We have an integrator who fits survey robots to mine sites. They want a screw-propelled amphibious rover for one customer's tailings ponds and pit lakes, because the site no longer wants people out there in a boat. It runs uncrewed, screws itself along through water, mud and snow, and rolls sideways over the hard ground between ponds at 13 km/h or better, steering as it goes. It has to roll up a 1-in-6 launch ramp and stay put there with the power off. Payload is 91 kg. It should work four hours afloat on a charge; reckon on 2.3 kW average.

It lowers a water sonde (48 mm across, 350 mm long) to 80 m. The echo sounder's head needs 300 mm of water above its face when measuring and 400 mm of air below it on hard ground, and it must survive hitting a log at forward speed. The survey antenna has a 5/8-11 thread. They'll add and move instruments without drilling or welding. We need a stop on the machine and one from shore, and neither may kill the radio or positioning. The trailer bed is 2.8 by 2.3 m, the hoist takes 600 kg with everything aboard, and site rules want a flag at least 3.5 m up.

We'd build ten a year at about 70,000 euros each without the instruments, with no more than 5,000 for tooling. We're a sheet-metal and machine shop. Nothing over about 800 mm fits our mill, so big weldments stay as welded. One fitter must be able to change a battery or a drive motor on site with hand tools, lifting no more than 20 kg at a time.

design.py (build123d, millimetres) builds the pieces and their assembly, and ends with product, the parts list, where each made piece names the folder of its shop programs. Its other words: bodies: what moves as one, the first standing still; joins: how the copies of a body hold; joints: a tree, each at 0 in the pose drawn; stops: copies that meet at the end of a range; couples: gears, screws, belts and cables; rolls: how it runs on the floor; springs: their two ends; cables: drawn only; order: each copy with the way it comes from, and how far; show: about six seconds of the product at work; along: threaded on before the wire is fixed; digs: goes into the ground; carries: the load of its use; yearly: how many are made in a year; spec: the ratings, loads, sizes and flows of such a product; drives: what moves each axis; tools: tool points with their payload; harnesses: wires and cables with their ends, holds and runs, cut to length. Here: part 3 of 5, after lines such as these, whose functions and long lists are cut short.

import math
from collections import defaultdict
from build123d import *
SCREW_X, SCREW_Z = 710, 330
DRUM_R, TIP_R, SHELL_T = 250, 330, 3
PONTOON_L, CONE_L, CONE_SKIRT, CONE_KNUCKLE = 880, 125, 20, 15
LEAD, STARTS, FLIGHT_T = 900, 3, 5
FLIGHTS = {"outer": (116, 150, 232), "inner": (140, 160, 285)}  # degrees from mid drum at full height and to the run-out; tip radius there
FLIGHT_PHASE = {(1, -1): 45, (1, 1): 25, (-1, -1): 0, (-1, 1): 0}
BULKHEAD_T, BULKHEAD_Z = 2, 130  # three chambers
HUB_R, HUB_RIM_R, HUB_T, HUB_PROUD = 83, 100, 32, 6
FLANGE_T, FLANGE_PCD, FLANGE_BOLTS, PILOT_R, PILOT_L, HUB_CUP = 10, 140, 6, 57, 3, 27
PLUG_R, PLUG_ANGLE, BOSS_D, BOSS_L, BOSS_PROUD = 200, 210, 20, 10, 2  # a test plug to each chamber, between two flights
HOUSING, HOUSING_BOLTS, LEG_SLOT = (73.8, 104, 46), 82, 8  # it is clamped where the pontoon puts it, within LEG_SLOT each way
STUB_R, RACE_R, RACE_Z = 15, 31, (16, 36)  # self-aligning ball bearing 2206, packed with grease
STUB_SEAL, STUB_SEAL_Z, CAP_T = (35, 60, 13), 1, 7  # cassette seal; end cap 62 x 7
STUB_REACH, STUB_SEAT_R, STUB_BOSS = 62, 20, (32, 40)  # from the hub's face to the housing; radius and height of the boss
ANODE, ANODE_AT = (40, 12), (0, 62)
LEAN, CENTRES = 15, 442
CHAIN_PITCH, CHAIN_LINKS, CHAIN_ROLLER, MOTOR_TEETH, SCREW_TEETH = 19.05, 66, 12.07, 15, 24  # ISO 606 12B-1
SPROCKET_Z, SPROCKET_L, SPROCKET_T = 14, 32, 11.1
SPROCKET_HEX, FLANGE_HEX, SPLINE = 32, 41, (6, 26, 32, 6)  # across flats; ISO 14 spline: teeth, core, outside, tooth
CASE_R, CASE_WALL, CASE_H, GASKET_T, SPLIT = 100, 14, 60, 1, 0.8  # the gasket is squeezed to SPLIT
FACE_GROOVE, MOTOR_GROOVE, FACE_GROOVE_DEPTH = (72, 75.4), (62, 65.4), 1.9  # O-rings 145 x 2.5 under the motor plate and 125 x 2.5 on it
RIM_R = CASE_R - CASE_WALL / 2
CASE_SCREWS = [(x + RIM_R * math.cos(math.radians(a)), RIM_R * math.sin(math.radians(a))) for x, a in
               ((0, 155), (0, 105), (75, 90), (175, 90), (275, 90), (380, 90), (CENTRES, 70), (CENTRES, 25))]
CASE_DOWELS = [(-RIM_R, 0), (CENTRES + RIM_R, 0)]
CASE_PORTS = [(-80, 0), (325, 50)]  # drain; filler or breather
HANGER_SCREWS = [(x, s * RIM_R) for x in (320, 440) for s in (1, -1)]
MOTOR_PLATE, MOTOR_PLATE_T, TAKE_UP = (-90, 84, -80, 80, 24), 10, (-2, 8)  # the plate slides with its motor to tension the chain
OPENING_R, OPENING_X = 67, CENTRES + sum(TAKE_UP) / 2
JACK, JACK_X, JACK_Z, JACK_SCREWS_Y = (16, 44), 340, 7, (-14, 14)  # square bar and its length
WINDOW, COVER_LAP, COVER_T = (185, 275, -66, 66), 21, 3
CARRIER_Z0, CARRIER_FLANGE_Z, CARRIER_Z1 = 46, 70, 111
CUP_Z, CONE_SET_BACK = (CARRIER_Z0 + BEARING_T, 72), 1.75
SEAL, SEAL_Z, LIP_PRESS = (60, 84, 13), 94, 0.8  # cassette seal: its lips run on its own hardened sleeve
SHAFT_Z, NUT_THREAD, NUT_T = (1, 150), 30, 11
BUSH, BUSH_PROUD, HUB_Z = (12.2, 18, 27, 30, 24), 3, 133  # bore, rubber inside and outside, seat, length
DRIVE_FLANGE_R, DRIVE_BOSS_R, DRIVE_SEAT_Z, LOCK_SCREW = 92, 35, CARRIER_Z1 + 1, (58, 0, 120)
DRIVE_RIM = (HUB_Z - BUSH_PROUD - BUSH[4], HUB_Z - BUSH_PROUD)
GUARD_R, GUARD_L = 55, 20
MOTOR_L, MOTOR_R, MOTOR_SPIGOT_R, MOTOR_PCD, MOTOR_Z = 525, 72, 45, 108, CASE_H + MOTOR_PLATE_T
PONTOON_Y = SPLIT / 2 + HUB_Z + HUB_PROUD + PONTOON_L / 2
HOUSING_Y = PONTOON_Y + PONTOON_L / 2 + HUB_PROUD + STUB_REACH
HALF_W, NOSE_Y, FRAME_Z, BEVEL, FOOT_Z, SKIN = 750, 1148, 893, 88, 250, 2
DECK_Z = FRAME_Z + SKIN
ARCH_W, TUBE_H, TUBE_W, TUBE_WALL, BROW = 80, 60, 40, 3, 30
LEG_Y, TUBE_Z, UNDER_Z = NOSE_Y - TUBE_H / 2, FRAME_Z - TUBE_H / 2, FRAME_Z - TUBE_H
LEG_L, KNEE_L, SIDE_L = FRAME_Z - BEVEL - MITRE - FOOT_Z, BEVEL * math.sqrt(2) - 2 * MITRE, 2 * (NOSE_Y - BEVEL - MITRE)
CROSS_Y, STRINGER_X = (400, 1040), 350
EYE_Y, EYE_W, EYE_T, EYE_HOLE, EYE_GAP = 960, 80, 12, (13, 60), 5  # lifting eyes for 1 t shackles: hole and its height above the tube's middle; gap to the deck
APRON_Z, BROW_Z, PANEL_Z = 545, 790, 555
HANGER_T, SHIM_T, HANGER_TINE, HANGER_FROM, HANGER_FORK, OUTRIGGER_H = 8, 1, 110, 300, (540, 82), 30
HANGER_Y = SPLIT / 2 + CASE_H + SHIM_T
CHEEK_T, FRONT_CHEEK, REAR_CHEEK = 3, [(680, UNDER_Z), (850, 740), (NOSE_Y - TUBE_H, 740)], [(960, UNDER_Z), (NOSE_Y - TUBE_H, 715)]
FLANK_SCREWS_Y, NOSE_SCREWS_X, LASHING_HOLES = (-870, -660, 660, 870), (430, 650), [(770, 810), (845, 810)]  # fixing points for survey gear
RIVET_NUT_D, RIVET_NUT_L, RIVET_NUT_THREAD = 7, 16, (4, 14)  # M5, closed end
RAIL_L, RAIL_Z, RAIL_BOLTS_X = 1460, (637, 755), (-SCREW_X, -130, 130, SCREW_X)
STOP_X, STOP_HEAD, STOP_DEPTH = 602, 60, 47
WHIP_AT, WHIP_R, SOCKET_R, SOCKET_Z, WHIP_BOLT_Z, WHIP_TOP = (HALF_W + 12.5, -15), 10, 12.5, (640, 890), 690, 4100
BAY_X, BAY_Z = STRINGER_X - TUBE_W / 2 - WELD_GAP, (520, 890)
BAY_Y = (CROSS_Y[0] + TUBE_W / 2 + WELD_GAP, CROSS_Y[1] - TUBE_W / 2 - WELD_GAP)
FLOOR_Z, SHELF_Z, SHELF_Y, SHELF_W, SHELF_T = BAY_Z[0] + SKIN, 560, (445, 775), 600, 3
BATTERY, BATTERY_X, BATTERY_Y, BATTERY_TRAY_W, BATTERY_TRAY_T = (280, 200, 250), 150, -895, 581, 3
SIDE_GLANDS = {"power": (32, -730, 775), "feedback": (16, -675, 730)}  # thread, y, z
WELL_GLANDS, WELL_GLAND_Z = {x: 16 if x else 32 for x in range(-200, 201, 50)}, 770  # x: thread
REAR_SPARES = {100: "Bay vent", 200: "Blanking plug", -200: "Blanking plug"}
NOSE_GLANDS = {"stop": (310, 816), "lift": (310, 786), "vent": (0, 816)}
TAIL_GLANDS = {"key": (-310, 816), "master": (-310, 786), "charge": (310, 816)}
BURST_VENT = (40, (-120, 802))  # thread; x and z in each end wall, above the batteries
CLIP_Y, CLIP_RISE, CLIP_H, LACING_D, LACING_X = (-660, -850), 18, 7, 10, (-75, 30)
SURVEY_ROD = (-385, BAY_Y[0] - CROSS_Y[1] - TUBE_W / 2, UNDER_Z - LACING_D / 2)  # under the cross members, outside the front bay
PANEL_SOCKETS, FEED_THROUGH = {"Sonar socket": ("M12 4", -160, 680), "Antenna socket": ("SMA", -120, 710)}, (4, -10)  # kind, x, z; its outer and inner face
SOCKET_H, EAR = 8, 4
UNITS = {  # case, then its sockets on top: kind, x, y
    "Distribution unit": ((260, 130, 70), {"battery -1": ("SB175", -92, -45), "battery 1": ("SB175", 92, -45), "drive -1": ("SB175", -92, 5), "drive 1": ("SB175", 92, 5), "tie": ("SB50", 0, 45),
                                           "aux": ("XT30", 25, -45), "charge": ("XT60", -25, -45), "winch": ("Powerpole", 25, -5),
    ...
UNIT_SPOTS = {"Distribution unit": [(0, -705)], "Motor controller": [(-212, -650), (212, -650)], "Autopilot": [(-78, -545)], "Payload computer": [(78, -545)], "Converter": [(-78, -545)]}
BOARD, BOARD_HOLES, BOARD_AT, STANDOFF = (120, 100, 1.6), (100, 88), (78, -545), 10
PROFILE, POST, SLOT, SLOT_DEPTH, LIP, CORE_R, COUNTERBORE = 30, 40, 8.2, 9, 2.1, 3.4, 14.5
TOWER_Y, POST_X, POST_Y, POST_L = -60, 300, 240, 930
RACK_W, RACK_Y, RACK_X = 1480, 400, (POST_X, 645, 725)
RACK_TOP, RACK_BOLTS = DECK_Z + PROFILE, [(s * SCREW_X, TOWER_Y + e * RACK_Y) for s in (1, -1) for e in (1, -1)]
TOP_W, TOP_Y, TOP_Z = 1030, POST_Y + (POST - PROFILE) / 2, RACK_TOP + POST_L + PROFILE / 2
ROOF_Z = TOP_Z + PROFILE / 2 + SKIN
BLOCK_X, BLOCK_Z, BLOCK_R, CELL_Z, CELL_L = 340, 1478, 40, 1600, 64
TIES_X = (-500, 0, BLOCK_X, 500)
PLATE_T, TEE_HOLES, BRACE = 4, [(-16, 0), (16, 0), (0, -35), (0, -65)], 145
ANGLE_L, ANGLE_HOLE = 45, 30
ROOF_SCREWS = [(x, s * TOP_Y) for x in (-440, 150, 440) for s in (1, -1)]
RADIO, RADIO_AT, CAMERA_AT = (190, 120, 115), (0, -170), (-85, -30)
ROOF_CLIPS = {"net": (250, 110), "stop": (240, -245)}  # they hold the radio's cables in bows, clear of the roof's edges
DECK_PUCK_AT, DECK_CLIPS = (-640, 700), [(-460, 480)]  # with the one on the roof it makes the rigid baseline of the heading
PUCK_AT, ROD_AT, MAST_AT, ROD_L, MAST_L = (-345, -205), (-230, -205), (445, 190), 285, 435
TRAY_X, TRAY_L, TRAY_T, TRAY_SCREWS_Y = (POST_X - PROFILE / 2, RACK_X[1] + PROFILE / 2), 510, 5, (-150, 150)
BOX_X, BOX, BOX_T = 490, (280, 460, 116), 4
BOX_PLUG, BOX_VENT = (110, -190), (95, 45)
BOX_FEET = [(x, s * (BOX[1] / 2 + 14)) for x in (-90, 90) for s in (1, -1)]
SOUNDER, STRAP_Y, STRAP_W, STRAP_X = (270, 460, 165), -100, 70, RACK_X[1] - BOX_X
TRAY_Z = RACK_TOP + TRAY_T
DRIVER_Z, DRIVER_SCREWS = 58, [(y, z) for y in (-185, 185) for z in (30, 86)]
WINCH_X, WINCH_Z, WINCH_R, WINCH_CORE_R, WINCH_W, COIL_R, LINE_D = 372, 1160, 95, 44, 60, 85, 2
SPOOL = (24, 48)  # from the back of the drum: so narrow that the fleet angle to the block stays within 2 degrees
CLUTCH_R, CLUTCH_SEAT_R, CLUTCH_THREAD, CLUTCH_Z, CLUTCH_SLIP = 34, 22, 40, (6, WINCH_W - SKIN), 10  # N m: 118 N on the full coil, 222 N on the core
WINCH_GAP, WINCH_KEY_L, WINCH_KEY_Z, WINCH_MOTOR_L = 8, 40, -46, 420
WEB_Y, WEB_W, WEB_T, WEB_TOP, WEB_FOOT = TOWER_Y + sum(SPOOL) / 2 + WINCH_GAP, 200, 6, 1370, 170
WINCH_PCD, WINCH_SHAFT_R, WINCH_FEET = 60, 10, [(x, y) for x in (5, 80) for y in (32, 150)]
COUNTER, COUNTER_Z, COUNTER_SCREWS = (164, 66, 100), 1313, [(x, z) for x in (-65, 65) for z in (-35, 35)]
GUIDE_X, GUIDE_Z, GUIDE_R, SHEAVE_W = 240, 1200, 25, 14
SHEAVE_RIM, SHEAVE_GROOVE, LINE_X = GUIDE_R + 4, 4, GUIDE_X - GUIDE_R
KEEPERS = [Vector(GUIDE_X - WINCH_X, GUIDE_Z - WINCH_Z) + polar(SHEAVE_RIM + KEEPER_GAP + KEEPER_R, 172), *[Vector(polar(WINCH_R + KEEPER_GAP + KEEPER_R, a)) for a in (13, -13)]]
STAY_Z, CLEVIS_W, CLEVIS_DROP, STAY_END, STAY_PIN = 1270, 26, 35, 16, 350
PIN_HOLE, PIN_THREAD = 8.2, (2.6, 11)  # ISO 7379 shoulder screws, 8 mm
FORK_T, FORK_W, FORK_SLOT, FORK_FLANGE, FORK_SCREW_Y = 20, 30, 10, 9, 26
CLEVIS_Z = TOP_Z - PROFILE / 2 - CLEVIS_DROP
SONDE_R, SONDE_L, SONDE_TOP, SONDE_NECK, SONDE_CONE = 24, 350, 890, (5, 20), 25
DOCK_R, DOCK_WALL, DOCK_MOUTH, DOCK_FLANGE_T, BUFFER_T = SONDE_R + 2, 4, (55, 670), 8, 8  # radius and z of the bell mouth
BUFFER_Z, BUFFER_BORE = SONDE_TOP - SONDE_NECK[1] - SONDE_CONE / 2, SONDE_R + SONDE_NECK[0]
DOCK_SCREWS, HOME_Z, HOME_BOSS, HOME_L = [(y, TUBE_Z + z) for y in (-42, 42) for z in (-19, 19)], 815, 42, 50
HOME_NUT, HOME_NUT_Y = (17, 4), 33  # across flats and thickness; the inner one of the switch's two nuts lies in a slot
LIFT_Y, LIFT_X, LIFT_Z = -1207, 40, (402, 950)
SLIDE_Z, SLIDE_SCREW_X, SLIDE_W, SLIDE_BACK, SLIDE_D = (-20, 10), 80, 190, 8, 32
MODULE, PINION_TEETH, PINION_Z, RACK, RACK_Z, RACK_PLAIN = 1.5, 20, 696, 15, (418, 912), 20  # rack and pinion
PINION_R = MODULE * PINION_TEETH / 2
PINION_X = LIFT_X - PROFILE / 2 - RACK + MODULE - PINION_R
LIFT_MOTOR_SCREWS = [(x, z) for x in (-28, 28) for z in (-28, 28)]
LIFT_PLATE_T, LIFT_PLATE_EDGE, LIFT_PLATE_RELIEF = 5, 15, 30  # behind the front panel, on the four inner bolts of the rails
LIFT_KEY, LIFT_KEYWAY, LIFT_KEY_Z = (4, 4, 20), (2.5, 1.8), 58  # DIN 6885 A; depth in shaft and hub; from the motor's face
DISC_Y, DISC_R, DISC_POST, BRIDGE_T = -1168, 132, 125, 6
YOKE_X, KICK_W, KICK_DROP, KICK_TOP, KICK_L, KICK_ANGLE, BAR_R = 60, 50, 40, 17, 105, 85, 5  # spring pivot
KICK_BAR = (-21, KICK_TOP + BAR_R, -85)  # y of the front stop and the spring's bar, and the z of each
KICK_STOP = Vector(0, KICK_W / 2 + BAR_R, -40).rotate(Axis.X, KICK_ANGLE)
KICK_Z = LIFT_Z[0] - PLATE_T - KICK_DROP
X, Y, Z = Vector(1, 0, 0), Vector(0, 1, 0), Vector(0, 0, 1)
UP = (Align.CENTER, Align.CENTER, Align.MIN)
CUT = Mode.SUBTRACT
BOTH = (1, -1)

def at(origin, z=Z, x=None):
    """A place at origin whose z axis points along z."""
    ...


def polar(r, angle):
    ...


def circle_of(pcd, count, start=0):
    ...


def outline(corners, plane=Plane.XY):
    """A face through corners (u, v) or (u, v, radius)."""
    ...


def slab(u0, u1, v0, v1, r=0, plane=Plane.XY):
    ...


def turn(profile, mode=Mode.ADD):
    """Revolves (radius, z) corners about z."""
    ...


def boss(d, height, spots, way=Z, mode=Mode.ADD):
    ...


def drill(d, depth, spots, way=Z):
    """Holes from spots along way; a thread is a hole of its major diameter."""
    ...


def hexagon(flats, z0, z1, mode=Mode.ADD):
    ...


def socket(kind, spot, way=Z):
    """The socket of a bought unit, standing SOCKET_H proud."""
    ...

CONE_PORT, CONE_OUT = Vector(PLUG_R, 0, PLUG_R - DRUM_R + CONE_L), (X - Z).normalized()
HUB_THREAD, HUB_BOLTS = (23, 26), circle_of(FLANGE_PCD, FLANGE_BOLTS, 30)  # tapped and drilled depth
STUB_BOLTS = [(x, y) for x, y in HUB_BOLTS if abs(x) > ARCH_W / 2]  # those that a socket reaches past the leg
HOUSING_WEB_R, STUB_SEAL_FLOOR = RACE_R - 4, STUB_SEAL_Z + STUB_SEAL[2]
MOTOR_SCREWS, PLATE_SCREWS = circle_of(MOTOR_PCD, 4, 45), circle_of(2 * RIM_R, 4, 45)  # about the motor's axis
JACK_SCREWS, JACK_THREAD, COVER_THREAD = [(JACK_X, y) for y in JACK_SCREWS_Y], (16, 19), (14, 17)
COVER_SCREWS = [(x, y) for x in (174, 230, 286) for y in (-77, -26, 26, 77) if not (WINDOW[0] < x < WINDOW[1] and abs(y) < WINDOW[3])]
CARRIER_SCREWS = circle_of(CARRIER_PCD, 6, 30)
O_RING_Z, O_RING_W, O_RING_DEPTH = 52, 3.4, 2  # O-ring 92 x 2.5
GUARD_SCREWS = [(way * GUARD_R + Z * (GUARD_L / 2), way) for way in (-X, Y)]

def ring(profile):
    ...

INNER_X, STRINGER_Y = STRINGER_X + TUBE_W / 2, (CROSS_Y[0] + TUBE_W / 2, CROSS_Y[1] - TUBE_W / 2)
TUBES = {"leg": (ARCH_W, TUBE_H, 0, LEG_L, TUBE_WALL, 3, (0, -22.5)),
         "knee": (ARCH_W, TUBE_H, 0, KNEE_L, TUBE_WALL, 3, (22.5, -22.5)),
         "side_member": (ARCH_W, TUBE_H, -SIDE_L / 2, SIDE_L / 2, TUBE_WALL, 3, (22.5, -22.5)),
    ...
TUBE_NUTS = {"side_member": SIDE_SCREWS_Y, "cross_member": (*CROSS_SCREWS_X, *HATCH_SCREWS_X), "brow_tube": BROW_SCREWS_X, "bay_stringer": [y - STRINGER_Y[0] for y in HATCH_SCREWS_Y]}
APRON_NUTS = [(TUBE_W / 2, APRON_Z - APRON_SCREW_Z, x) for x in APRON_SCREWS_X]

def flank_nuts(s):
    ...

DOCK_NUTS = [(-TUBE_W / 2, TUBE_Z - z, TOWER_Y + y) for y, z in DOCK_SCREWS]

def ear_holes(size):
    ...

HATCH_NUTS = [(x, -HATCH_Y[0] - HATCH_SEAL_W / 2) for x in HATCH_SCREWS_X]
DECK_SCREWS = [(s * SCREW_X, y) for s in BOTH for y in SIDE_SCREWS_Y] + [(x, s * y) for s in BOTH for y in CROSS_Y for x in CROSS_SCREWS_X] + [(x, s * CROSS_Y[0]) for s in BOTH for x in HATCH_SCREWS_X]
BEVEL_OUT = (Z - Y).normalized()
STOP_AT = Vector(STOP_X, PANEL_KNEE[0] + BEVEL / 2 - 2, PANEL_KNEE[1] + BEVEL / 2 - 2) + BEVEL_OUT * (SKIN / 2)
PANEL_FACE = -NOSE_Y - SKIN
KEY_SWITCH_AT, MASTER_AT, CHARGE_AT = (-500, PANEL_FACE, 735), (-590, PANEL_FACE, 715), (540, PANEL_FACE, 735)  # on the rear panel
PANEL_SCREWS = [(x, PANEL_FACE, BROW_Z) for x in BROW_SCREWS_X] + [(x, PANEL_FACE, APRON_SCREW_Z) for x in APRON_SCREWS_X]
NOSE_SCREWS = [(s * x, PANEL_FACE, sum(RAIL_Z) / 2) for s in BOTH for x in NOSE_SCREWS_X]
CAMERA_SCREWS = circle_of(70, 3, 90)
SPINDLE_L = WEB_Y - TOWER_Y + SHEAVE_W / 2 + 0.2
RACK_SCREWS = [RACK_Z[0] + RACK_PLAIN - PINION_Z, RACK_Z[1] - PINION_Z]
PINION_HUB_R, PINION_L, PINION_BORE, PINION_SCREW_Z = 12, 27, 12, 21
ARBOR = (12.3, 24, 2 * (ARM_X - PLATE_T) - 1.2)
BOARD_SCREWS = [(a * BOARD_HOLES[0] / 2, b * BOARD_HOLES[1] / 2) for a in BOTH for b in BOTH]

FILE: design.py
def feed_through(kind):
    outer, inner = FEED_THROUGH
    with BuildPart() as body:
        hexagon(20, 0, outer)
        boss(16, -inner, [(0, 0)], -Z)
        socket(kind, Z * outer)
        socket(kind, Z * inner, -Z)
    return body.part


def make_blanking_plug():
    with BuildPart() as plug:
        turn([(0, -9), (8, -9), (8, 0), (11, 0), (11, 5, 2), (0, 5)])
        hexagon(8, 0, 5, CUT)
    return plug.part


CHARGE_DEPTH = 32


def make_charge_socket():  # with its cap screwed on
    return ring([(0, -CHARGE_DEPTH), (8, -CHARGE_DEPTH), (11, -10), (12.5, -10), (12.5, 0), (17, 0), (17, 3), (15, 3), (15, 16, 2), (0, 16)])


def contact_block():
    with BuildPart() as block:
        extrude(slab(-19, 19, -14, 14, 2, Plane.XY.offset(-STOP_DEPTH)), STOP_DEPTH - SKIN)
        drill(22, 13, [(0, 0, -13)])
    return block.part


GLANDS = {16: (19, 23, 7), 32: (36, 35, 9)}  # across flats, height, thread below the sealing ring


def gland(d, cable):  # body, ring, seal and dome nut as one piece, closed on its cable
    flats, high, below = GLANDS[d]
    with BuildPart() as body:
        turn([(0, -below), (d / 2, -below), (d / 2, 9), (0.48 * flats, 9), (0.48 * flats, high, 5), (0, high)])
        hexagon(flats, 0, 0.24 * high)
        hexagon(flats, 9, high - 6)
        drill(cable, high + below, [(0, 0, -below)])
    return body.part


def make_rivet_nut():  # as set, without the rim of its flush head and the collar behind the wall
    (neck, floor), r = RIVET_NUT_THREAD, RIVET_NUT_D / 2
    return ring([(0, -RIVET_NUT_L), (r, -RIVET_NUT_L), (r, 0), (2.8, 0), (2.8, -neck), (2.5, -neck), (2.5, -floor), (0, -floor)])


def shoulder_screw(length):
    neck, tip = [-length - z for z in PIN_THREAD]
    with BuildPart() as part:
        turn([(0, tip), (2.4, tip), (3, tip + 0.6), (3, neck), (2.3, neck), (2.3, -length), (4, -length), (4, 0), (6.5, 0), (6.5, 5), (6, 5.5), (0, 5.5)])
        hexagon(4, 2.2, 5.5, CUT)
    return part.part


def nut(d, flats, height, collar=0):
    with BuildPart() as part:
        hexagon(flats, 0, height)
        if collar:
            Cylinder(0.45 * flats, collar, align=UP)
        drill(d, height + collar, [(0, 0)])
    return part.part


def washer(bore, across, t):
    return ring([(bore / 2, 0), (across / 2, 0), (across / 2, t), (bore / 2, t)])


def make_slot_nut():
    with BuildPart() as part:
        extrude(outline([(-8, 0), (-8, -2.4), (-6.2, -4.2), (6.2, -4.2), (8, -2.4), (8, 0), (3.9, 0), (3.9, 1.6), (-3.9, 1.6), (-3.9, 0)], Plane.YZ), 3.9, both=True)
        drill(6, 6, [(0, 0, -4.2)])
    return part.part


def cable_clip(bore):
    with BuildPart() as clip:
        extrude(slab(-10, 10, -10, 10, 2), 2.5)
        boss(bore + 4, 10, [(-5, 0, CLIP_H)], X)
        drill(bore, 10, [(-5, 0, CLIP_H)], X)
    return clip.part


def make_standoff():
    with BuildPart() as part:
        hexagon(5.5, 0, STANDOFF)
        boss(3, 6, [(0, 0)], -Z)
        drill(3, 7, [(0, 0, STANDOFF)], -Z)
    return part.part


HEADS = {"ISO7380": {3: (5.7, 1.65, 2), 5: (9.5, 2.75, 3), 6: (10.5, 3.3, 4), 8: (14, 4.4, 5)}, "ISO4762": {6: (10, 6, 5), 8: (13, 8, 6), 10: (16, 10, 8)},
         "ISO4017": {6: (10, 4, 0), 12: (18, 7.5, 0)}, "ISO4026": {5: (5, 0, 2.5), 8: (8, 0, 4)}}  # across, high, key


def screw(standard, d, length):
    across, high, drive = HEADS[standard][d]
    with BuildPart() as part:
        turn([(0, -length), (d / 2 - 0.6, -length), (d / 2, 0.6 - length), (d / 2, 0), (0, 0)])
        if standard == "ISO4017":
            hexagon(across, 0, high)
        elif standard == "ISO4762":
            Cylinder(across / 2, high, align=UP)
        elif standard == "ISO7380":
            turn([(0, 0), (across / 2, 0), (across / 2, 0.2 * high), (0.38 * across, 0.72 * high, 0.5 * across), (0.22 * across, high), (0, high)])
        if drive:
            hexagon(drive, high - 0.4 * d, high, CUT)
    return part.part


# ---------------------------------------------------------------- where each copy lies, and the order of assembly

places, bodies, joins, groups, order, joints, couples, drives, wheels = defaultdict(list), defaultdict(list, hull=[]), [], [], [], [], [], [], []
slot_nuts, tag = {}, {}
END = {-1: Location(), 1: Rot(0, 0, 180)}  # the rear is the front, turned about z


def copy(name, place, body="hull"):
    places[name].append(place)
    bodies[body].append(f"{name}-{len(places[name])}")
    return bodies[body][-1]


def place_of(name):
    piece, _, number = name.rpartition("-")
    return places[piece][int(number) - 1]


def listed(v):
    return [round(c, 4) + 0.0 for c in Vector(v)]


def spot(place, p):
    return (place * Pos(Vector(p))).position


def way_of(place, v=Z):
    return spot(place, v) - place.position


def group(name, first=False):
    steps = []
    groups.insert(0 if first else len(groups), {"group": name, "steps": steps})
    return steps


def put(steps, names, *moves, **more):
    """One step; the moves lead from the place outward."""
    how = {"path": [listed(m) for m in moves]} if len(moves) > 1 else {"from": listed(moves[0].normalized()), "travel": round(moves[0].length)} if moves else {}
    steps.append({"put": [names] if isinstance(names, str) else names, **how, **more})


def fit(steps, name, place, *moves, body="hull", by=None, to=(), **more):
    part = copy(name, place, body)
    put(steps, part, *moves, **more)
    joins.extend([part, other, by] for other in to)
    return part


def fasten(steps, name, spots, way=Z, on=Location(), body="hull", then=()):
    """Screws or nuts at spots of the place `on`, which come out along way, and then by further moves."""
    names = [copy(name, on * at(p, way), body) for p in spots]
    out = way_of(on, way) * (int(name.rpartition("x")[2]) + 0.6 if name.rpartition("x")[2].isdigit() else 20)
    put(steps, names, *([out, *then] if then else [out + out.normalized()]))
    return names


def slotted(name, place, body="hull"):
    """A profile that takes hammer nuts."""
    part = copy(name, place, body)
    slot_nuts[part] = []
    return part


def slot_screws(steps, name, rail, spots, way, t, body="hull"):
    """Screws through a thickness t into nuts in the slot under spots."""
    along = way_of(place_of(rail))
    slot_nuts[rail] += [copy("Slot nut", at(Vector(p) - way * LIP, way, along), body) for p in spots]
    fasten(steps, name, [Vector(p) + way * t for p in spots], way, body=body)


def profile_bolts(steps, name, spots, way):
    """Bolts through a profile, with their heads on its core."""
    names = [copy(name, at(Vector(p) - way * SLOT_DEPTH, way)) for p in spots]
    put(steps, names, way * (int(name.rpartition("x")[2]) + SLOT_DEPTH + 2))


def rivet_nuts(steps, wall, spots, way=Z, on=Location()):
    joins.extend([part, wall, "crimp"] for part in fasten(steps, "Rivet nut", spots, way, on))  # upset behind the wall with a setting tool


def gland_at(steps, d, place, name=None):
    part = fit(steps, name or f"Nylon gland M{d}", place, way_of(place) * 12)
    fit(steps, f"Lock nut M{d}", place * at((0, 0, -SKIN), -Z), way_of(place) * -12)
    return part


def weld_frame():
    arch = {}
    for s in BOTH:
        steps = group(f"arch {s}")
        side = arch[s] = fit(steps, "Side member", at((s * SCREW_X, 0, TUBE_Z), Y))
        for e, which in ((-1, "Front"), (1, "Rear")):
            x = -e * s * SCREW_X
            knee = fit(steps, "Knee", END[e] * at((x, -LEG_Y, FOOT_Z + LEG_L), Y + Z), Y * e * 200, by="weld", to=[side])
            post = arch[s, e] = fit(steps, f"{which} leg", END[e] * Pos(x, -LEG_Y, FOOT_Z), Z * -100, by="weld", to=[knee])
            fit(steps, f"{which} cheek", at((s * (HALF_W - 1.5 * CHEEK_T), 0, 0), X * e, Y * e), X * s * 50, by="weld", to=[side, knee, post])
        for z in RAIL_Z:
            fit(steps, "Bolt sleeve", at((s * SCREW_X, -NOSE_Y, z), Y), Y * -80, by="weld", to=[arch[s, -1]])
        for e in BOTH:
            fit(steps, "Bolt sleeve", Pos(s * SCREW_X, TOWER_Y + e * RACK_Y, UNDER_Z), Z * 80, by="weld", to=[side])
            fit(steps, "Lifting eye", at((s * HALF_W, e * EYE_Y, TUBE_Z), X * s, Y * s), X * s * 50, by="weld", to=[side])
        if s > 0:
            fit(steps, "Whip socket", Pos(*WHIP_AT, SOCKET_Z[0]), X * 50, by="weld", to=[side])
    for e, which in ((-1, "front"), (1, "rear")):
        steps = group(f"{which} bay")
        shell = tag["bay", e] = fit(steps, "Bay shell", END[e])
        tray = fit(steps, "Battery tray", END[e] * Pos(0, BATTERY_Y, FLOOR_Z), Z * 400, by="weld", to=[shell])
        for s in BOTH:
            fit(steps, "Battery stop", END[e] * at((s * BATTERY_TRAY_W / 2, BATTERY_Y, FLOOR_Z), X * s, Y * s), Z * 400, by="weld", to=[tray, shell])
        fit(steps, "Battery post", END[e] * Pos(0, BATTERY_Y, FLOOR_Z + BATTERY_TRAY_T), Z * 400, by="weld", to=[tray])
        tag["shelf", e] = fit(steps, "Equipment shelf", END[e], Z * 400, by="weld", to=[shell])
        tag["walls", e] = [fit(steps, name, END[e] * at((0, -y, 0), -Y), Z * 400, by="weld", to=[shell]) for name, y in (("Bay well wall", BAY_Y[0]), (f"Bay {which} wall", BAY_Y[1] - SKIN))]
    across = lambda y, z=TUBE_Z: at((0, y, z), X, -Y)
    inner = {-1: fit(order, "Cross member", across(-CROSS_Y[0]))}
    well = {s: fit(order, "Well stringer", END[-s] * at((STRINGER_X, 0, TUBE_Z), Y), Y * 50, by="weld", to=[inner[-1]]) for s in BOTH}
    inner[1] = fit(order, "Cross member", across(CROSS_Y[0]), Y * 50, by="weld", to=well.values())
    outer, stringers, outriggers = {}, {}, {}
    for e in BOTH:
        stringers[e] = [fit(order, "Bay stringer", END[-e] * at((s * STRINGER_X, STRINGER_Y[0], TUBE_Z), Y), Y * e * 50, by="weld", to=[inner[e]]) for s in BOTH]
        outer[e] = fit(order, "Cross member", across(e * CROSS_Y[1]), Y * e * 50, by="weld", to=stringers[e])
        for s in BOTH:
            outriggers[s, e] = fit(order, "Outrigger", at((s * INNER_X, e * (HANGER_Y + HANGER_T + TUBE_W / 2), FRAME_Z - OUTRIGGER_H / 2), X * s, Y * -s), X * s * 50, by="weld", to=[well[s]])
    put(order, "@arch -1", X * -100)
    ends = [(e, fit(order, name, END[e] * place, X * 50)) for e in BOTH for name, place in
            (("Apron tube", across(TUBE_W / 2 - NOSE_Y, APRON_Z)), ("Brow tube", at((0, BROW / 2 - NOSE_Y, BROW_Z), X, -Z)))]
    put(order, "@arch 1", X * 100)
    for s in BOTH:
        joins.extend([part, arch[s, e], "weld"] for e, part in ends)
        for e in BOTH:
            joins.extend([part, arch[s], "weld"] for part in (inner[e], outer[e], outriggers[s, e]))
            fit(order, "Drive hanger", at((0, e * (HANGER_Y + HANGER_T / 2) + s * HANGER_T / 2, 0), Y * -s, X * s), Z * -400, by="weld", to=[outriggers[s, e], arch[s], well[s]])
    for e, which in ((-1, "front"), (1, "rear")):
        put(order, f"@{which} bay", Z * -400)
        joins.extend([[tag["bay", e], part, "weld"] for part in stringers[e]] + [[wall, part, "weld"] for wall, part in zip(tag["walls", e], (inner[e], outer[e]))])
    for x in LACING_X:
        tag["rod", x] = fit(order, "Lacing rod", at((x, 0, WELL_GLAND_Z), Y), Z * -400, by="weld", to=[tag["walls", e][0] for e in BOTH])
    tag["survey rod"] = fit(order, "Lacing rod", at(SURVEY_ROD, Y), Z * -50, by="weld", to=[inner[-1], outer[-1]])
    in_sides = [("apron_tube", APRON_NUTS, X), ("well_stringer", DOCK_NUTS, -X), *[("side_member", flank_nuts(s), X * s) for s in BOTH]]
    for name, spots, way in [(name, [(0, -TUBES[name][1] / 2, z) for z in along], -Y) for name, along in TUBE_NUTS.items()] + in_sides:
        piece = name.replace("_", " ").capitalize()
        for k, place in enumerate(places[piece], 1):
            rivet_nuts(order, f"{piece}-{k}", spots, way, place)
    tag["bay rims"] = [part for e in BOTH for part in (inner[e], outer[e], *stringers[e])]


def screw_name(s, e):
    return f"{'front' if e < 0 else 'rear'} {'port' if s > 0 else 'starboard'}"


def drive_places(s, e):
    """The half case, and its shaft with one flat outboard."""
    case = at((s * SCREW_X, e * SPLIT / 2, SCREW_Z), Y * e, Z.rotate(Axis.Y, -s * LEAN))
    return case, at(case.position, Y * e, X * s)


def cassette_seal(steps, name, place, move, body, seat):
    parts = [copy(name, place), copy(f"{name} sleeve", place, body)]
    put(steps, parts, move)
    joins.append([parts[0], seat, "press"])
    return parts[1]


def half_drive(s, e):
    name, (case, shaft_at) = screw_name(s, e), drive_places(s, e)
    body, out = f"{name} screw", Y * e
    steps = group(f"{name} carrier")
    carrier = fit(steps, "Bearing carrier", case)
    rings = [case * at((0, 0, z), Z * k) for z, k in zip(CUP_Z, (-1, 1))]
    for place in rings:
        fit(steps, "Taper bearing cup", place, way_of(place) * 45, by="press", to=[carrier])
    fit(steps, "Carrier O-ring", case * Pos(0, 0, O_RING_Z + O_RING_W / 2), out * -15)
    steps = group(f"{name} shaft")
    shaft = fit(steps, "Output shaft", shaft_at, body=body)
    fit(steps, "Taper bearing cone", rings[1], out * -95, body=body, by="press", to=[shaft])
    fit(steps, "Bearing spacer", case * Pos(0, 0, CUP_Z[0] - CONE_SET_BACK), out * -80, body=body)
    steps = group(f"{name} half")
    half = fit(steps, "Chain case", case)
    put(steps, f"@{name} carrier", out * 30)
    fasten(steps, "Cap screw M8x20", [(x, y, CARRIER_FLANGE_Z) for x, y in CARRIER_SCREWS], on=case)
    for port, part in zip(CASE_PORTS, ("Plug", "Breather" if e < 0 else "Plug")):
        fit(steps, part, case * Pos(*port, CASE_H), out * 12)
    guard = fit(steps, "Weed guard", case * Pos(0, 0, DRIVE_RIM[0] - 1 - GUARD_L), out * 30)
    for p, way in GUARD_SCREWS:
        fasten(steps, "Set screw M5x5", [p], way, place_of(guard))
    put(steps, f"@{name} shaft", out * 130)
    fit(steps, "Taper bearing cone", rings[0], out * -70, body=body, by="press", to=[shaft])
    tag["sprocket", s, e] = fit(steps, "Screw sprocket", shaft_at * Pos(0, 0, SPROCKET_Z), out * -50, body=body)
    fit(steps, "Shaft nut", shaft_at * Pos(0, 0, SPROCKET_Z - NUT_T), out * -20, body=body)
    joins.append([cassette_seal(steps, "Shaft seal", case * Pos(0, 0, SEAL_Z), out * 60, body, carrier), shaft, "press"])
    joints.append({"name": body, "type": "hinge", "on": "hull", "moves": body, "at": listed(rings[1].position), "axis": [0, 1, 0]})
    return case, half

def fit_motor(drive, s, e):
    """Motor, tensioner and cover go on from outside, and come off with the drive in the rover."""
    name, (case, _) = screw_name(s, e), drive_places(s, e)
    body, rotor, out, along = f"{name} screw", f"{name} motor", Y * e, way_of(case, X)
    plate, small_at = case * Pos(CENTRES, 0, CASE_H), case * Pos(CENTRES, 0, 0) * Rot(0, 0, 4 * 360 / MOTOR_TEETH)
    steps = group(f"{name} gearmotor", first=True)
    motor = tag["motor", s, e] = copy("Gearmotor", case * Pos(CENTRES, 0, MOTOR_Z))
    output = copy("Gearmotor output", small_at * Pos(0, 0, MOTOR_Z), rotor)
    fit(steps, "Motor plate", plate)
    fit(steps, "Motor O-ring", plate * Pos(0, 0, MOTOR_PLATE_T + 1.25 - FACE_GROOVE_DEPTH), out * 10)
    put(steps, [motor, output], out * 70)
    fasten(steps, "Cap screw M8x25", MOTOR_SCREWS, -Z, plate)
    small = fit(steps, "Motor sprocket", small_at * Pos(0, 0, SPROCKET_Z), out * -50, body=rotor)
    fasten(steps, "Set screw M8x16", [(0, SPLINE[2] / 2 + 15.98, SPROCKET_Z + 22)], Y, small_at, rotor)
    steps, jack = group(f"{name} jack", first=True), lambda x: case * at((x, 0, CASE_H + JACK_Z), -X)
    fit(steps, "Bolt M6x40", jack(CENTRES + MOTOR_PLATE[0] - 40))
    fit(steps, "Nut M6", jack(JACK_X - JACK[0] / 2), along * 30)
    fit(steps, "Chain tensioner", case * at((JACK_X, 0, CASE_H + JACK[0] / 2), -Y), along * 25)
    fit(drive, "Plate O-ring", case * Pos(OPENING_X, 0, CASE_H + 1.25 - FACE_GROOVE_DEPTH), out * 10)
    put(drive, f"@{name} gearmotor", out * 60)
    fasten(drive, "Washer M8", [(x, y, MOTOR_PLATE_T) for x, y in PLATE_SCREWS], on=plate)
    fasten(drive, "Cap screw M8x25", [(x, y, MOTOR_PLATE_T + 2) for x, y in PLATE_SCREWS], on=plate)
    chain = fit(drive, "Chain", case * Pos(0, 0, SPROCKET_Z + SPROCKET_T / 2), in_place="threaded")
    put(drive, f"@{name} jack", out * 30)
    fasten(drive, "Cap screw M6x30", [(x, y, CASE_H + JACK[0]) for x, y in JACK_SCREWS], on=case)
    fit(drive, "Cover gasket", case * Pos(0, 0, CASE_H + (SPLIT - GASKET_T) / 2), out * 20)
    fit(drive, "Inspection cover", case * Pos(0, 0, CASE_H + SPLIT), out * 20)
    fasten(drive, "Screw M5x16", [(x, y, CASE_H + SPLIT + COVER_T) for x, y in COVER_SCREWS], on=case)
    joints.append({"name": rotor, "type": "hinge", "on": "hull", "moves": rotor, "at": listed(place_of(motor).position), "axis": [0, 1, 0]})
    couples.append({"follows": rotor, "drive": body, "between": [small, tag["sprocket", s, e]], "belt": chain})
    drives.append({"joint": body, "by": [motor, output], "rated": 145, "peak": 300, "speed": 700, "brake": True})


def fit_drive(s):
    (front, half), (rear, _) = half_drive(s, -1), half_drive(s, 1)
    steps = group(f"drive {s}")
    put(steps, f"@{screw_name(s, -1)} half")
    for x, y in CASE_DOWELS:
        fit(steps, "Dowel", front * Pos(x, y, -10 - SPLIT / 2), Y * 15, by="press", to=[half])
    fit(steps, "Case gasket", front * Pos(0, 0, -(GASKET_T + SPLIT) / 2), Y * 20)
    put(steps, f"@{screw_name(s, 1)} half", Y * 20)
    put(order, f"@drive {s}", way_of(front, X) * -700)  # its half litre of oil isn't drawn
    for case in (front, rear):
        fasten(steps, "Cap screw M6x70", [(x, y, CASE_H - 6.5) for x, y in CASE_SCREWS], on=case)
        for k in BOTH:
            fit(order, "Hanger shim", case * Pos(0, k * RIM_R, CASE_H), way_of(case, Y) * (k * 30), way_of(case, X) * -700)
        fasten(order, "Cap screw M8x25", [(x, y, CASE_H + SHIM_T + HANGER_T) for x, y in HANGER_SCREWS], on=case, then=[way_of(case, X) * -700])
    for e in (-1, 1):
        fit_motor(steps, s, e)


def build_coupling(name, place, body):
    steps, out = group(f"{name} coupling"), way_of(place)
    flange = fit(steps, "Drive flange", place, body=body)
    for x, y in HUB_BOLTS:
        seat = place * Pos(x, y, DRIVE_RIM[0])
        bush = [copy("Bush shell", seat, body), copy("Bush rubber", seat, body), copy("Bush core", seat * Pos(0, 0, -BUSH_PROUD), body)]
        put(steps, bush, out * -30)
        joins.append([bush[0], flange, "press"])


def build_stub(name, place, body):
    """The stub axle in its sealed bearing; place is the face of the hub."""
    steps, out, inside = group(f"{name} housing"), way_of(place), place * Pos(0, 0, STUB_REACH)
    housing = fit(steps, "Outer bearing housing", inside)
    sleeve = cassette_seal(steps, "Stub seal", inside * at((0, 0, STUB_SEAL_FLOOR), -Z), out * -20, body, housing)
    steps = group(f"{name} stub")
    flange = fit(steps, "Stub flange", place, body=body)
    axle = fit(steps, "Stub axle", place, out * -110, body=body, by="press", to=[flange, sleeve])
    fit(steps, "Anode", place * Pos(*ANODE_AT, FLANGE_T), out * 40, body=body)
    fasten(steps, "Screw M6x20", [(*ANODE_AT, FLANGE_T + ANODE[1])], on=place, body=body)
    put(steps, f"@{name} housing", out * 50)
    bearing = [copy("Outer bearing race", inside), copy("Outer bearing ring", inside, body)]
    put(steps, bearing, out * 35)
    joins.append([bearing[1], axle, "press"])
    fit(steps, "Shaft circlip", inside * Pos(0, 0, RACE_Z[1]), out * 15, body=body)
    fit(steps, "Bore circlip", inside * Pos(0, 0, RACE_Z[1]), out * 15)
    fit(steps, "End cap", inside * Pos(0, 0, HOUSING[2] - CAP_T), out * 15, by="press", to=[housing])


def fit_pontoon(s, e):
    """Right-handed on the +x side, left-handed on the other."""
    name, shaft_at = screw_name(s, e), drive_places(s, e)[1]
    body, out = f"{name} screw", Y * e
    middle = at((s * SCREW_X, e * PONTOON_Y, SCREW_Z), out)
    phased, flips, stub_at = middle * Rot(0, 0, FLIGHT_PHASE[s, e]), (Location(), Rot(180, 0, 0)), middle * Pos(0, 0, PONTOON_L / 2 + HUB_PROUD)
    build_coupling(name, shaft_at, body)
    build_stub(name, stub_at, body)
    steps = group(f"{name} pontoon")
    shell = fit(steps, "Drum shell", phased * Rot(0, 0, 180 / STARTS), body=body)
    ports, cones, flights = [place_of(shell) * at((DRUM_R + BOSS_PROUD, 0, 0), X)], [], []
    for flip in flips:  # the shell is drawn shut round its bulkheads before its seam is welded
        away = way_of(middle * flip, -Z)
        fit(steps, "Bulkhead", middle * flip * Pos(0, 0, -BULKHEAD_Z), away * 200, body=body, by="weld", to=[shell])
    for flip in flips:
        away = way_of(middle * flip, -Z)
        cones.append(fit(steps, "End cone", phased * flip * Pos(0, 0, -PONTOON_L / 2) * Rot(0, 0, -s * PLUG_ANGLE), away * 50, body=body, by="weld", to=[shell]))
        fit(steps, "Hub", middle * flip * Pos(0, 0, -PONTOON_L / 2 - HUB_PROUD), away * 50, body=body, by="weld", to=cones[-1:])
        ports.append(place_of(cones[-1]) * at(CONE_PORT + CONE_OUT * BOSS_PROUD, CONE_OUT))
    for k in range(STARTS):
        for n, (half, flip, cone) in enumerate(zip(FLIGHTS, flips, cones[::-1])):
            place = phased * Rot(0, 0, 360 * k / STARTS) * flip
            flights.append(fit(steps, f"{half.capitalize()} flight {'right' if s > 0 else 'left'} hand", place, way_of(place, polar(400, s * FLIGHTS[half][1] / 2)),
                               body=body, by="weld", to=[shell, cone] + flights[-1:] * n))
    for port, wall in zip(ports, [shell, *cones]):
        fit(steps, "Plug boss", port * Pos(0, 0, -BOSS_L), way_of(port) * 12, body=body, by="weld", to=[wall])
    for port in ports:
        fit(steps, "Plug", port, way_of(port) * 12, body=body)
    put(steps, f"@{name} coupling", out * -30)
    fasten(steps, "Bolt M12x50", [(x, y, DRIVE_RIM[0] - BUSH_PROUD) for x, y in HUB_BOLTS], -Z, shaft_at, body)
    put(order, f"@{name} pontoon", out * (SHAFT_Z[1] - DRIVE_RIM[0] + 12), Z * -700)
    fit(order, "Cap screw M10x55", shaft_at * at(LOCK_SCREW, X), X * s * 100, body=body)
    put(order, f"@{name} stub", out * (PILOT_L + 5), Z * -400)
    fasten(order, "Bolt M12x30", [(x, y, FLANGE_T) for x, y in STUB_BOLTS], on=stub_at, body=body)
    across = lambda x: [(s * (SCREW_X + x), e * (HOUSING_Y + HOUSING[2] / 2), SCREW_Z + k * HOUSING_BOLTS / 2) for k in BOTH]
    for side, part in ((1, "Cap screw M8x100"), (-1, "Nut M8")):
        fasten(order, "Washer M8", across(side * ARCH_W / 2), X * (s * side))
        fasten(order, part, across(side * (ARCH_W / 2 + 2)), X * (s * side))
    wheels.append([body, *flights])


def fit_bays():
    for e in (-1, 1):
        for s in BOTH:
            for use, (d, y, z) in SIDE_GLANDS.items():
                tag[use, -e * s, e] = gland_at(order, d, END[e] * at((s * BAY_X, y, z), X * s))
        for x, d in WELL_GLANDS.items():
            tag["well", x, e] = gland_at(order, d, at((x, e * BAY_Y[0], WELL_GLAND_Z), Y * -e), REAR_SPARES.get(x) if e > 0 else None)
        d, (x, z) = BURST_VENT
        gland_at(order, d, END[e] * at((x, -BAY_Y[1], z), -Y), "Burst vent")
        for name in ("Distribution unit", "Motor controller", *(["Autopilot"] if e < 0 else ["Payload computer", "Converter"])):
            for x, y in UNIT_SPOTS[name]:
                place = END[e] * Pos(x, y, SHELF_Z)
                rivet_nuts(order, tag["shelf", e], ear_holes(UNITS[name][0]), on=place)
                tag[name, e, x] = fit(order, name, place, Z * 400)
                fasten(order, "Screw M5x16", [(u, v, EAR) for u, v in ear_holes(UNITS[name][0])], on=place)
        for use, (x, z) in (NOSE_GLANDS if e < 0 else TAIL_GLANDS).items():
            tag["nose", use] = gland_at(order, 16, END[e] * at((x, -BAY_Y[1], z), -Y), {"vent": "Bay vent", "charge": "Charge gland"}.get(use))
            if use != "vent":
                s, clip = math.copysign(1, -e * x), "Charge clip" if use == "charge" else "Cable clip"
                tag["clips", use] = [fit(order, clip, at((s * (BAY_X - SKIN), -e * y, z + CLIP_RISE), X * -s), X * -s * 60, Z * 200, by="glue", to=[tag["bay", e]]) for y in CLIP_Y]
    board = Pos(*BOARD_AT, SHELF_Z + STANDOFF)
    fasten(order, "Standoff", [(x, y, -STANDOFF) for x, y in BOARD_SCREWS], on=board)
    fit(order, "Safety board", board, Z * 400)
    fasten(order, "Screw M3x6", [(x, y, BOARD[2]) for x, y in BOARD_SCREWS], on=board)


def fit_skin():
    steps = group("nose")
    fit(steps, "Front panel", Location())
    button = at(STOP_AT, BEVEL_OUT)
    fit(steps, "Emergency stop button", button, BEVEL_OUT * 20)
    fit(steps, "Emergency stop contacts", button, BEVEL_OUT * -20)
    fit(steps, "Lift motor plate", Location(), Y * 20)
    motor = at((PINION_X, LIFT_PLATE_T - NOSE_Y, PINION_Z), -Y)
    put(steps, [copy("Lift motor", motor), copy("Lift motor output", motor, "lift pinion")], Y * 80)
    fasten(steps, "Screw M5x16", [(x, y, LIFT_PLATE_T + SKIN) for x, y in LIFT_MOTOR_SCREWS], on=motor)
    for name, (_, x, z) in PANEL_SOCKETS.items():
        gland_at(steps, 16, at((x, PANEL_FACE, z), -Y), name)
    fasten(steps, "Screw M5x10", NOSE_SCREWS, -Y)
    fasten(steps, "Nut M5", [Vector(p) + Y * SKIN for p in NOSE_SCREWS], Y)
    pinion = at((PINION_X, LIFT_Y - RACK / 2, PINION_Z), Y)
    fit(steps, "Lift key", motor * Pos(PINION_BORE / 2 - LIFT_KEYWAY[0], 0, LIFT_KEY_Z), X * 20, body="lift pinion")
    fit(steps, "Lift pinion", pinion, Y * -35, body="lift pinion")
    fasten(steps, "Set screw M5x6", [(0, -11, PINION_SCREW_Z)], -Y, pinion, "lift pinion")
    put(order, "@nose", Y * -200)
    steps = group("tail")
    fit(steps, "Rear panel", END[1])
    for name, where in (("Key switch", KEY_SWITCH_AT), ("Master switch", MASTER_AT)):
        fit(steps, name, END[1] * at(where, -Y), Y * 20)
        fit(steps, f"{name} contacts", END[1] * at(where, -Y), Y * -20)
    fit(steps, "Charge socket", END[1] * at(CHARGE_AT, -Y), Y * 40)
    fit(steps, "Lock nut M25", END[1] * at(Vector(CHARGE_AT) + Y * SKIN, Y), Y * -40)
    put(order, "@tail", Y * 200)
    for e in BOTH:
        fasten(order, "Screw M5x12", PANEL_SCREWS, -Y, END[e])
    for z in RAIL_Z:
        put(order, slotted("Front rail", at((0, PANEL_FACE - PROFILE / 2, z), X)), Y * -100)
        for x in RAIL_BOLTS_X:
            name, behind = ("Cap screw M8x100", TUBE_H) if abs(x) == SCREW_X else ("Screw M8x40", LIFT_PLATE_T)
            profile_bolts(order, name, [(x, PANEL_FACE - PROFILE, z)], -Y)
            fasten(order, "Nut M8", [(x, behind - NOSE_Y, z)], Y, then=[X * (-x / 2) if abs(x) == SCREW_X else Y * TUBE_H, Z * -700])
    steps = group("deck")
    deck = fit(steps, "Deck", Pos(0, 0, FRAME_Z))
    rivet_nuts(steps, deck, [(x, s * y, DECK_Z) for x, y in HATCH_NUTS for s in BOTH])
    tag["deck puck"] = gland_at(steps, 16, Pos(*DECK_PUCK_AT, DECK_Z) * Rot(0, 0, -45), "Heading antenna")
    tag["deck clips"] = [fit(steps, "Cable clip", at((*p, DECK_Z), Z, Y), Z * 20, by="glue", to=[deck]) for p in DECK_CLIPS]
    put(order, "@deck", Z * 50)
    joins.extend([deck, part, "glue"] for part in tag["bay rims"])  # bedded in polyurethane sealant round both bays
    fasten(order, "Screw M5x12", [(x, y, DECK_Z) for x, y in DECK_SCREWS])
    for s in BOTH:
        fasten(order, "Screw M5x12", [(s * HALF_W, y, TUBE_Z) for y in FLANK_SCREWS_Y], X * s)


ROOF = Pos(0, TOWER_Y, ROOF_Z)


def ladder_frame(steps, beam, tie, half, ties_x, z):
    """Two beams across, with ties screwed between them."""
    beams = {e: slotted(beam, at((0, TOWER_Y + e * half, z), X * -e, Y * -e)) for e in (-1, 1)}
    ties = {x: slotted("Post tie" if abs(x) == POST_X else tie, at((x, TOWER_Y, z), Y)) for x in ties_x}
    put(steps, beams[-1])
    for e, parts in ((-1, list(ties.values())), (1, [beams[1]])):
        for part in parts:
            put(steps, part, Y * 50)
        profile_bolts(steps, "Screw M8x35", [(x, TOWER_Y + e * (half + PROFILE / 2), z) for x in ties_x], Y * e)
    return beams, ties


def fit_tower():
    steps = group("roof")
    fit(steps, "Roof plate", ROOF * Pos(0, 0, -SKIN))
    radio, camera = ROOF * Pos(*RADIO_AT), ROOF * Pos(*CAMERA_AT, -SKIN)
    fit(steps, "Radio box", radio, Z * 20)
    fasten(steps, "Screw M5x16", [(x, y, EAR) for x, y in ear_holes(RADIO)], on=radio)
    fasten(steps, "Nut M5", [(x, y, -SKIN) for x, y in ear_holes(RADIO)], -Z, radio)
    fit(steps, "Camera", camera, Z * -20)
    fasten(steps, "Screw M5x10", [(x, y, SKIN) for x, y in CAMERA_SCREWS], on=camera)
    for name, where, facing in (("Heading antenna", PUCK_AT, -90), ("Control antenna", ROD_AT, 15), ("Data antenna", MAST_AT, 200)):
        tag[name] = fit(steps, name, ROOF * Pos(*where) * Rot(0, 0, facing), Z * 20)
        fasten(steps, "Lock nut M16", [(*where, -SKIN)], -Z, ROOF)
    for use, where in ROOF_CLIPS.items():
        tag["roof clip", use] = fit(steps, "Cable clip", ROOF * at(where, Z, Y), Z * 20, by="glue", to=["Roof plate-1"])
    beams, top_ties = ladder_frame(steps := group("tower top"), "Top beam", "Top tie", TOP_Y, TIES_X, TOP_Z)
    under = CLEVIS_Z + CLEVIS_DROP
    fit(steps, "Clevis", Pos(0, STAY_Y, under), Z * -20)
    slot_screws(steps, "Screw M6x10", top_ties[0], [(0, STAY_Y, under)], -Z, SKIN)
    fit(steps, "Block fork", Pos(BLOCK_X, TOWER_Y, under), Z * -20)
    slot_screws(steps, "Screw M6x16", top_ties[BLOCK_X], [(BLOCK_X, TOWER_Y + e * FORK_SCREW_Y, under) for e in BOTH], -Z, FORK_FLANGE)
    _, ties = ladder_frame(steps := group("tower"), "Rack beam", "Rack tie", RACK_Y, [s * x for x in RACK_X for s in BOTH], DECK_Z + PROFILE / 2)
    corners = [(s, e) for s in BOTH for e in BOTH]
    for s, e in corners:
        foot = Vector(s * POST_X, TOWER_Y + e * POST_Y, RACK_TOP)
        post = tag["post", s, e] = slotted("Tower post", Pos(foot + Z * (POST_L / 2)))
        put(steps, post, Z * 20)
        profile_bolts(steps, "Screw M8x35", [foot - Z * PROFILE], -Z)
        heel = foot + Y * (e * POST / 2)
        fit(steps, "Post angle", Pos(heel) * END[-e], Z * 20 + Y * e * 20)
        slot_screws(steps, "Screw M6x12", ties[s * POST_X], [heel + Y * (e * ANGLE_HOLE)], Z, PLATE_T)
        slot_screws(steps, "Screw M6x12", post, [heel + Z * ANGLE_HOLE], Y * e, PLATE_T)
    put(steps, "@tower top", Z * 80)
    for s, e in corners:
        head, out = Vector(s * POST_X, TOWER_Y + e * (POST_Y + POST / 2), TOP_Z), Y * e
        fit(steps, "Tee plate", at(head, out, X * -e), out * 20)
        fit(steps, "Corner brace", at(head - (X * s + Z) * (BRACE / 2), out, (Z * s - X) * e), out * 20)
        holes = TEE_HOLES + [(-s * BRACE, 0), (0, -BRACE)]
        slot_screws(steps, "Screw M6x12", beams[e], [head + X * x for x, z in holes if not z], out, PLATE_T)
        slot_screws(steps, "Screw M6x12", tag["post", s, e], [head + Z * z for x, z in holes if z], out, PLATE_T)
    for s in BOTH:
        tag["post tie", s] = ties[s * POST_X]
        fit(steps, "Payload tray", Pos(0, TOWER_Y, RACK_TOP) * END[-s], Z * 10, X * s * 500)
        for x in RACK_X[:2]:
            slot_screws(steps, "Screw M6x12", ties[s * x], [(s * x, TOWER_Y + y, RACK_TOP) for y in TRAY_SCREWS_Y], Z, TRAY_T)
    put(steps, "@roof", Z * 150)
    for e in BOTH:
        slot_screws(steps, "Screw M6x10", beams[e], [spot(ROOF, (x, y, -SKIN)) for x, y in ROOF_SCREWS if y * e > 0], Z, SKIN)
    put(order, "@tower", Z * 50)
    for x, y in RACK_BOLTS:
        profile_bolts(order, "Cap screw M8x100", [(x, y, RACK_TOP)], Z)
        fasten(order, "Nut M8", [(x, y, UNDER_Z)], -Z, then=[X * (x / 2)])
    sounder = Pos(-BOX_X, TOWER_Y, TRAY_Z) * END[1]
    fit(order, "Echo sounder", sounder, Z * 200)
    fasten(order, "Screw M5x10", [(x, y, EAR) for x, y in BOX_FEET], on=sounder)
    fit(order, "Sounder strap", sounder * Pos(0, STRAP_Y, 0), Z * 200)
    fasten(order, "Screw M5x10", [(s * STRAP_X, STRAP_Y, SKIN) for s in BOTH], on=sounder)


STAY_Y = WEB_Y + WEB_T + 2 + 15


def pin(steps, length, x, y, z):
    """A shoulder screw about y; its nut seats on the shoulder, so no tube or fork is crushed."""
    fit(steps, f"Shoulder screw 8x{length}", at((x, y - length / 2, z), -Y), Y * -(length + PIN_THREAD[1] + 2))
    fasten(steps, "Washer M6", [(x, y + length / 2, z)], Y)
    fasten(steps, "Nut M6", [(x, y + length / 2 + 1.6, z)], Y)


def fit_winch():
    steps, box, web = group("reel"), Pos(BOX_X, TOWER_Y, TRAY_Z), Pos(WINCH_X, WEB_Y, WINCH_Z)
    motor, drum = web * at((0, WEB_T, 0), Y), web * at((0, -WINCH_GAP, 0), -Y)
    spool = fit(steps, "Winch drum", drum, body="winch drum")
    fit(steps, "Clutch hub", drum, Y * -60, body="winch drum")
    fit(steps, "Clutch nut", drum, Y * 40, body="winch drum")
    steps = group("winch")
    hood = fit(steps, "Winch box", box)
    for e in BOTH:
        fit(steps, "Winch box end", box * END[-e] * Pos(0, BOX[1] / 2, 0), Y * e * 20, by="weld", to=[hood])
    fit(steps, "Winch bracket", web, Z * 20)
    feet = [Vector(WINCH_X + x, WEB_Y + y, TRAY_Z + BOX[2]) for x, y in WINCH_FEET]
    fasten(steps, "Screw M8x20", [p + Z * WEB_T for p in feet])
    fasten(steps, "Nut M8", [p - Z * BOX_T for p in feet], -Z)
    fit(steps, "Winch driver", box * Pos(BOX_T - BOX[0] / 2, 0, 0), X * 10, Z * -110)
    fasten(steps, "Screw M5x10", [(-BOX[0] / 2, y, z) for y, z in DRIVER_SCREWS], -X, box)
    fit(steps, "Blanking plug", box * Pos(*BOX_PLUG, BOX[2]), Z * 12)
    fit(steps, "Lock nut M16", box * at((*BOX_PLUG, BOX[2] - BOX_T), -Z), Z * -12)
    put(steps, [copy("Winch motor", motor), copy("Winch motor output", motor, "winch drum")], Y * 70)
    fasten(steps, "Screw M6x16", [(x, 0, z) for x, z in circle_of(WINCH_PCD, 4, 45)], -Y, web)
    fit(steps, "Winch key", motor * Pos(WINCH_SHAFT_R - 3.5, 0, WINCH_KEY_Z), X * 20, body="winch drum")
    put(steps, "@reel", Y * -70)
    fit(steps, "Clutch cover", drum * Pos(0, 0, CLUTCH_Z[1]), Y * -20, body="winch drum")
    fit(steps, "Washer M8", drum * Pos(0, 0, WINCH_W), Y * -20, body="winch drum")
    fasten(steps, "Screw M8x20", [(0, 0, WINCH_W + 2)], on=drum, body="winch drum")
    fit(steps, "Winch line", drum * Pos(0, 0, SPOOL[0]), body="winch drum", by="linked", to=[spool], in_place="wound")
    fit(steps, "Line counter", Pos(WINCH_X, WEB_Y, COUNTER_Z), Y * -100)
    fasten(steps, "Screw M5x12", [(WINCH_X + x, WEB_Y + WEB_T, COUNTER_Z + z) for x, z in COUNTER_SCREWS], Y)
    spindle = at((GUIDE_X, WEB_Y, GUIDE_Z), -Y)
    fit(steps, "Sheave spindle", spindle, Y * -20)
    fasten(steps, "Screw M6x16", [(0, 0, -WEB_T)], -Z, spindle)
    fit(steps, "Guide sheave", at((GUIDE_X, TOWER_Y + SHEAVE_W / 2, GUIDE_Z), -Y), Y * -20, body="guide sheave")
    fit(steps, "Washer M6", spindle * Pos(0, 0, SPINDLE_L), Y * -20)
    fasten(steps, "Screw M6x12", [(0, 0, SPINDLE_L + 1.6)], on=spindle)
    for p in KEEPERS:
        fit(steps, "Line keeper", web * at((p.X, 0, p.Y), -Y), Y * -80)
    fasten(steps, "Screw M5x16", [(p.X, WEB_T, p.Y) for p in KEEPERS], Y, web)
    put(order, "@winch", Z * 40, X * 600)
    fasten(order, "Screw M5x10", [(x, y, BOX_T) for x, y in BOX_FEET], on=box)
    up = Vector(-GUIDE_X, 0, CLEVIS_Z - STAY_Z).normalized()
    stay, steps = at((GUIDE_X, STAY_Y, STAY_Z), up, Y.cross(up)), group("stay")
    fit(steps, "Stay sleeve", stay)
    fit(steps, "Stay slider", stay, up * 150)
    middle = spot(stay, Z * STAY_PIN)
    pin(steps, 30, middle.X, STAY_Y, middle.Z)
    put(order, "@stay", X * -150)
    pin(order, 30, 0, STAY_Y, CLEVIS_Z)
    for y in (WEB_Y - 2, WEB_Y + WEB_T):
        fit(order, "Washer M8", at((GUIDE_X, y, STAY_Z), Y), X * -100)
    pin(order, 40, GUIDE_X, STAY_Y - 5, STAY_Z)
    steps = group("eye")
    fit(steps, "Eye bolt", Pos(BLOCK_X, TOWER_Y, CLEVIS_Z), body="block")
    fit(steps, "Jam nut", Pos(BLOCK_X, TOWER_Y, CELL_Z + CELL_L / 2), Z * -20, body="block")  # it locks the load cell on the eye bolt
    steps = group("block")
    put(steps, [copy("Block cheeks", Pos(BLOCK_X, TOWER_Y, BLOCK_Z), "block"), copy("Block sheave", at((BLOCK_X, TOWER_Y, BLOCK_Z), Y), "block sheave")])
    fit(steps, "Load cell", Pos(BLOCK_X, TOWER_Y, CELL_Z), Z * 20, body="block")
    put(steps, "@eye", Z * 20)
    put(order, "@block", X * 150)
    pin(order, FORK_W, BLOCK_X, TOWER_Y, CLEVIS_Z)
    steps, line = group("dock"), Pos(LINE_X, TOWER_Y, 0)
    dock = fit(steps, "Sonde dock", line)
    fit(steps, "Dock buffer", line * Pos(0, 0, BUFFER_Z), Z * -220, by="glue", to=[dock])
    fit(steps, "Switch nut", line * at((0, HOME_NUT_Y, HOME_Z), Y, Z), Z * -30)
    fit(steps, "Home switch", line * at((0, 0, HOME_Z), Y), Y * 20)
    fit(steps, "Switch nut", line * at((0, HOME_BOSS, HOME_Z), Y, Z), Y * 40)
    put(order, "@dock", X * -20, Z * -400)
    fasten(order, "Screw M5x20", [(STRINGER_X - TUBE_W / 2 - DOCK_FLANGE_T, TOWER_Y + y, z) for y, z in DOCK_SCREWS], -X)
    fit(order, "Sonde", Pos(LINE_X, TOWER_Y, SONDE_TOP), Z * -500, body="sonde")


def fit_lift():
    pivot, (bar_y, stop_z, spring_z) = Pos(0, LIFT_Y, KICK_Z), KICK_BAR
    steps = group("sonar spring")
    fit(steps, "Spring arbor", pivot * at((-ARBOR[2] / 2, 0, 0), X), body="lift")
    fit(steps, "Return spring", pivot, X * 100, body="lift")
    steps = group("sonar arm")
    arm = fit(steps, "Sonar arm", pivot, body="sonar")
    fit(steps, "Spring bar", pivot * at((0, bar_y, spring_z), X), Y * -20, body="sonar", by="weld", to=[arm])
    fit(steps, "Sonar transducer", pivot * Pos(0, 0, -KICK_L), Z * -30, body="sonar")
    fit(steps, "Lock nut M16", pivot * Pos(0, 0, PLATE_T - KICK_L), Z * 30, body="sonar")
    put(steps, "@sonar spring", Y * 50)
    for s in BOTH:
        fit(steps, "Pivot stud", pivot * at((s * YOKE_X, 0, 0), X * -s), X * s * 30, body="lift")
    steps = group("yoke")
    yoke = fit(steps, "Sonar yoke", pivot, body="lift")
    fit(steps, "Stop bar", pivot * at((0, bar_y, stop_z), X), Y * -20, body="lift", by="weld", to=[yoke])
    fit(steps, "Stop bar", pivot * at(KICK_STOP, X), Y * 20, body="lift", by="weld", to=[yoke])
    steps, post = group("bridge"), Pos(0, DISC_Y, LIFT_Z[1] + BRIDGE_T)
    fit(steps, "Lift bridge", Pos(0, LIFT_Y, LIFT_Z[1]), body="lift")
    fit(steps, "Antenna post", post, Z * 20, body="lift")
    fasten(steps, "Screw M8x20", [(0, 0, -BRIDGE_T)], -Z, post, "lift")
    steps = group("ladder")
    uprights = [slotted("Lift upright", Pos(s * LIFT_X, LIFT_Y, sum(LIFT_Z) / 2), "lift") for s in BOTH]
    put(steps, uprights[0])
    fit(steps, "Lift rack", Pos(PINION_X + PINION_R, LIFT_Y, PINION_Z), X * -20, body="lift")
    slot_screws(steps, "Screw M6x20", uprights[0], [(LIFT_X - PROFILE / 2, LIFT_Y, PINION_Z + z) for z in RACK_SCREWS], -X, RACK, "lift")
    put(steps, "@yoke", Z * -20)
    put(steps, uprights[1], Z * 20)
    fasten(steps, "Screw M8x20", [(s * LIFT_X, LIFT_Y, LIFT_Z[0] - PLATE_T) for s in BOTH], -Z, body="lift")
    for z in RAIL_Z:
        fit(steps, "Lift guide", at((0, PANEL_FACE - PROFILE, z), -Z), Z * 350)
    put(steps, "@bridge", Z * 20)
    fasten(steps, "Screw M8x20", [(s * LIFT_X, LIFT_Y, LIFT_Z[1] + BRIDGE_T) for s in BOTH], body="lift")
    put(steps, "@sonar arm", Z * -50)
    for s in BOTH:
        fasten(steps, "Screw M6x16", [(s * (YOKE_X + PLATE_T), 0, 0)], X * s, pivot, "lift")
    put(order, "@ladder", Y * -100)
    for k, z in enumerate(RAIL_Z):
        spots = [Vector(s * SLIDE_SCREW_X, PANEL_FACE - PROFILE, z) for s in BOTH]
        fasten(order, "Washer M6", [p - Y * SLIDE_D for p in spots], -Y)
        slot_screws(order, "Screw M6x40", f"Front rail-{k + 1}", spots, -Y, SLIDE_D + 1.6)
    fit(order, "Disc antenna", post * Pos(0, 0, DISC_POST), Z * 30, body="lift")
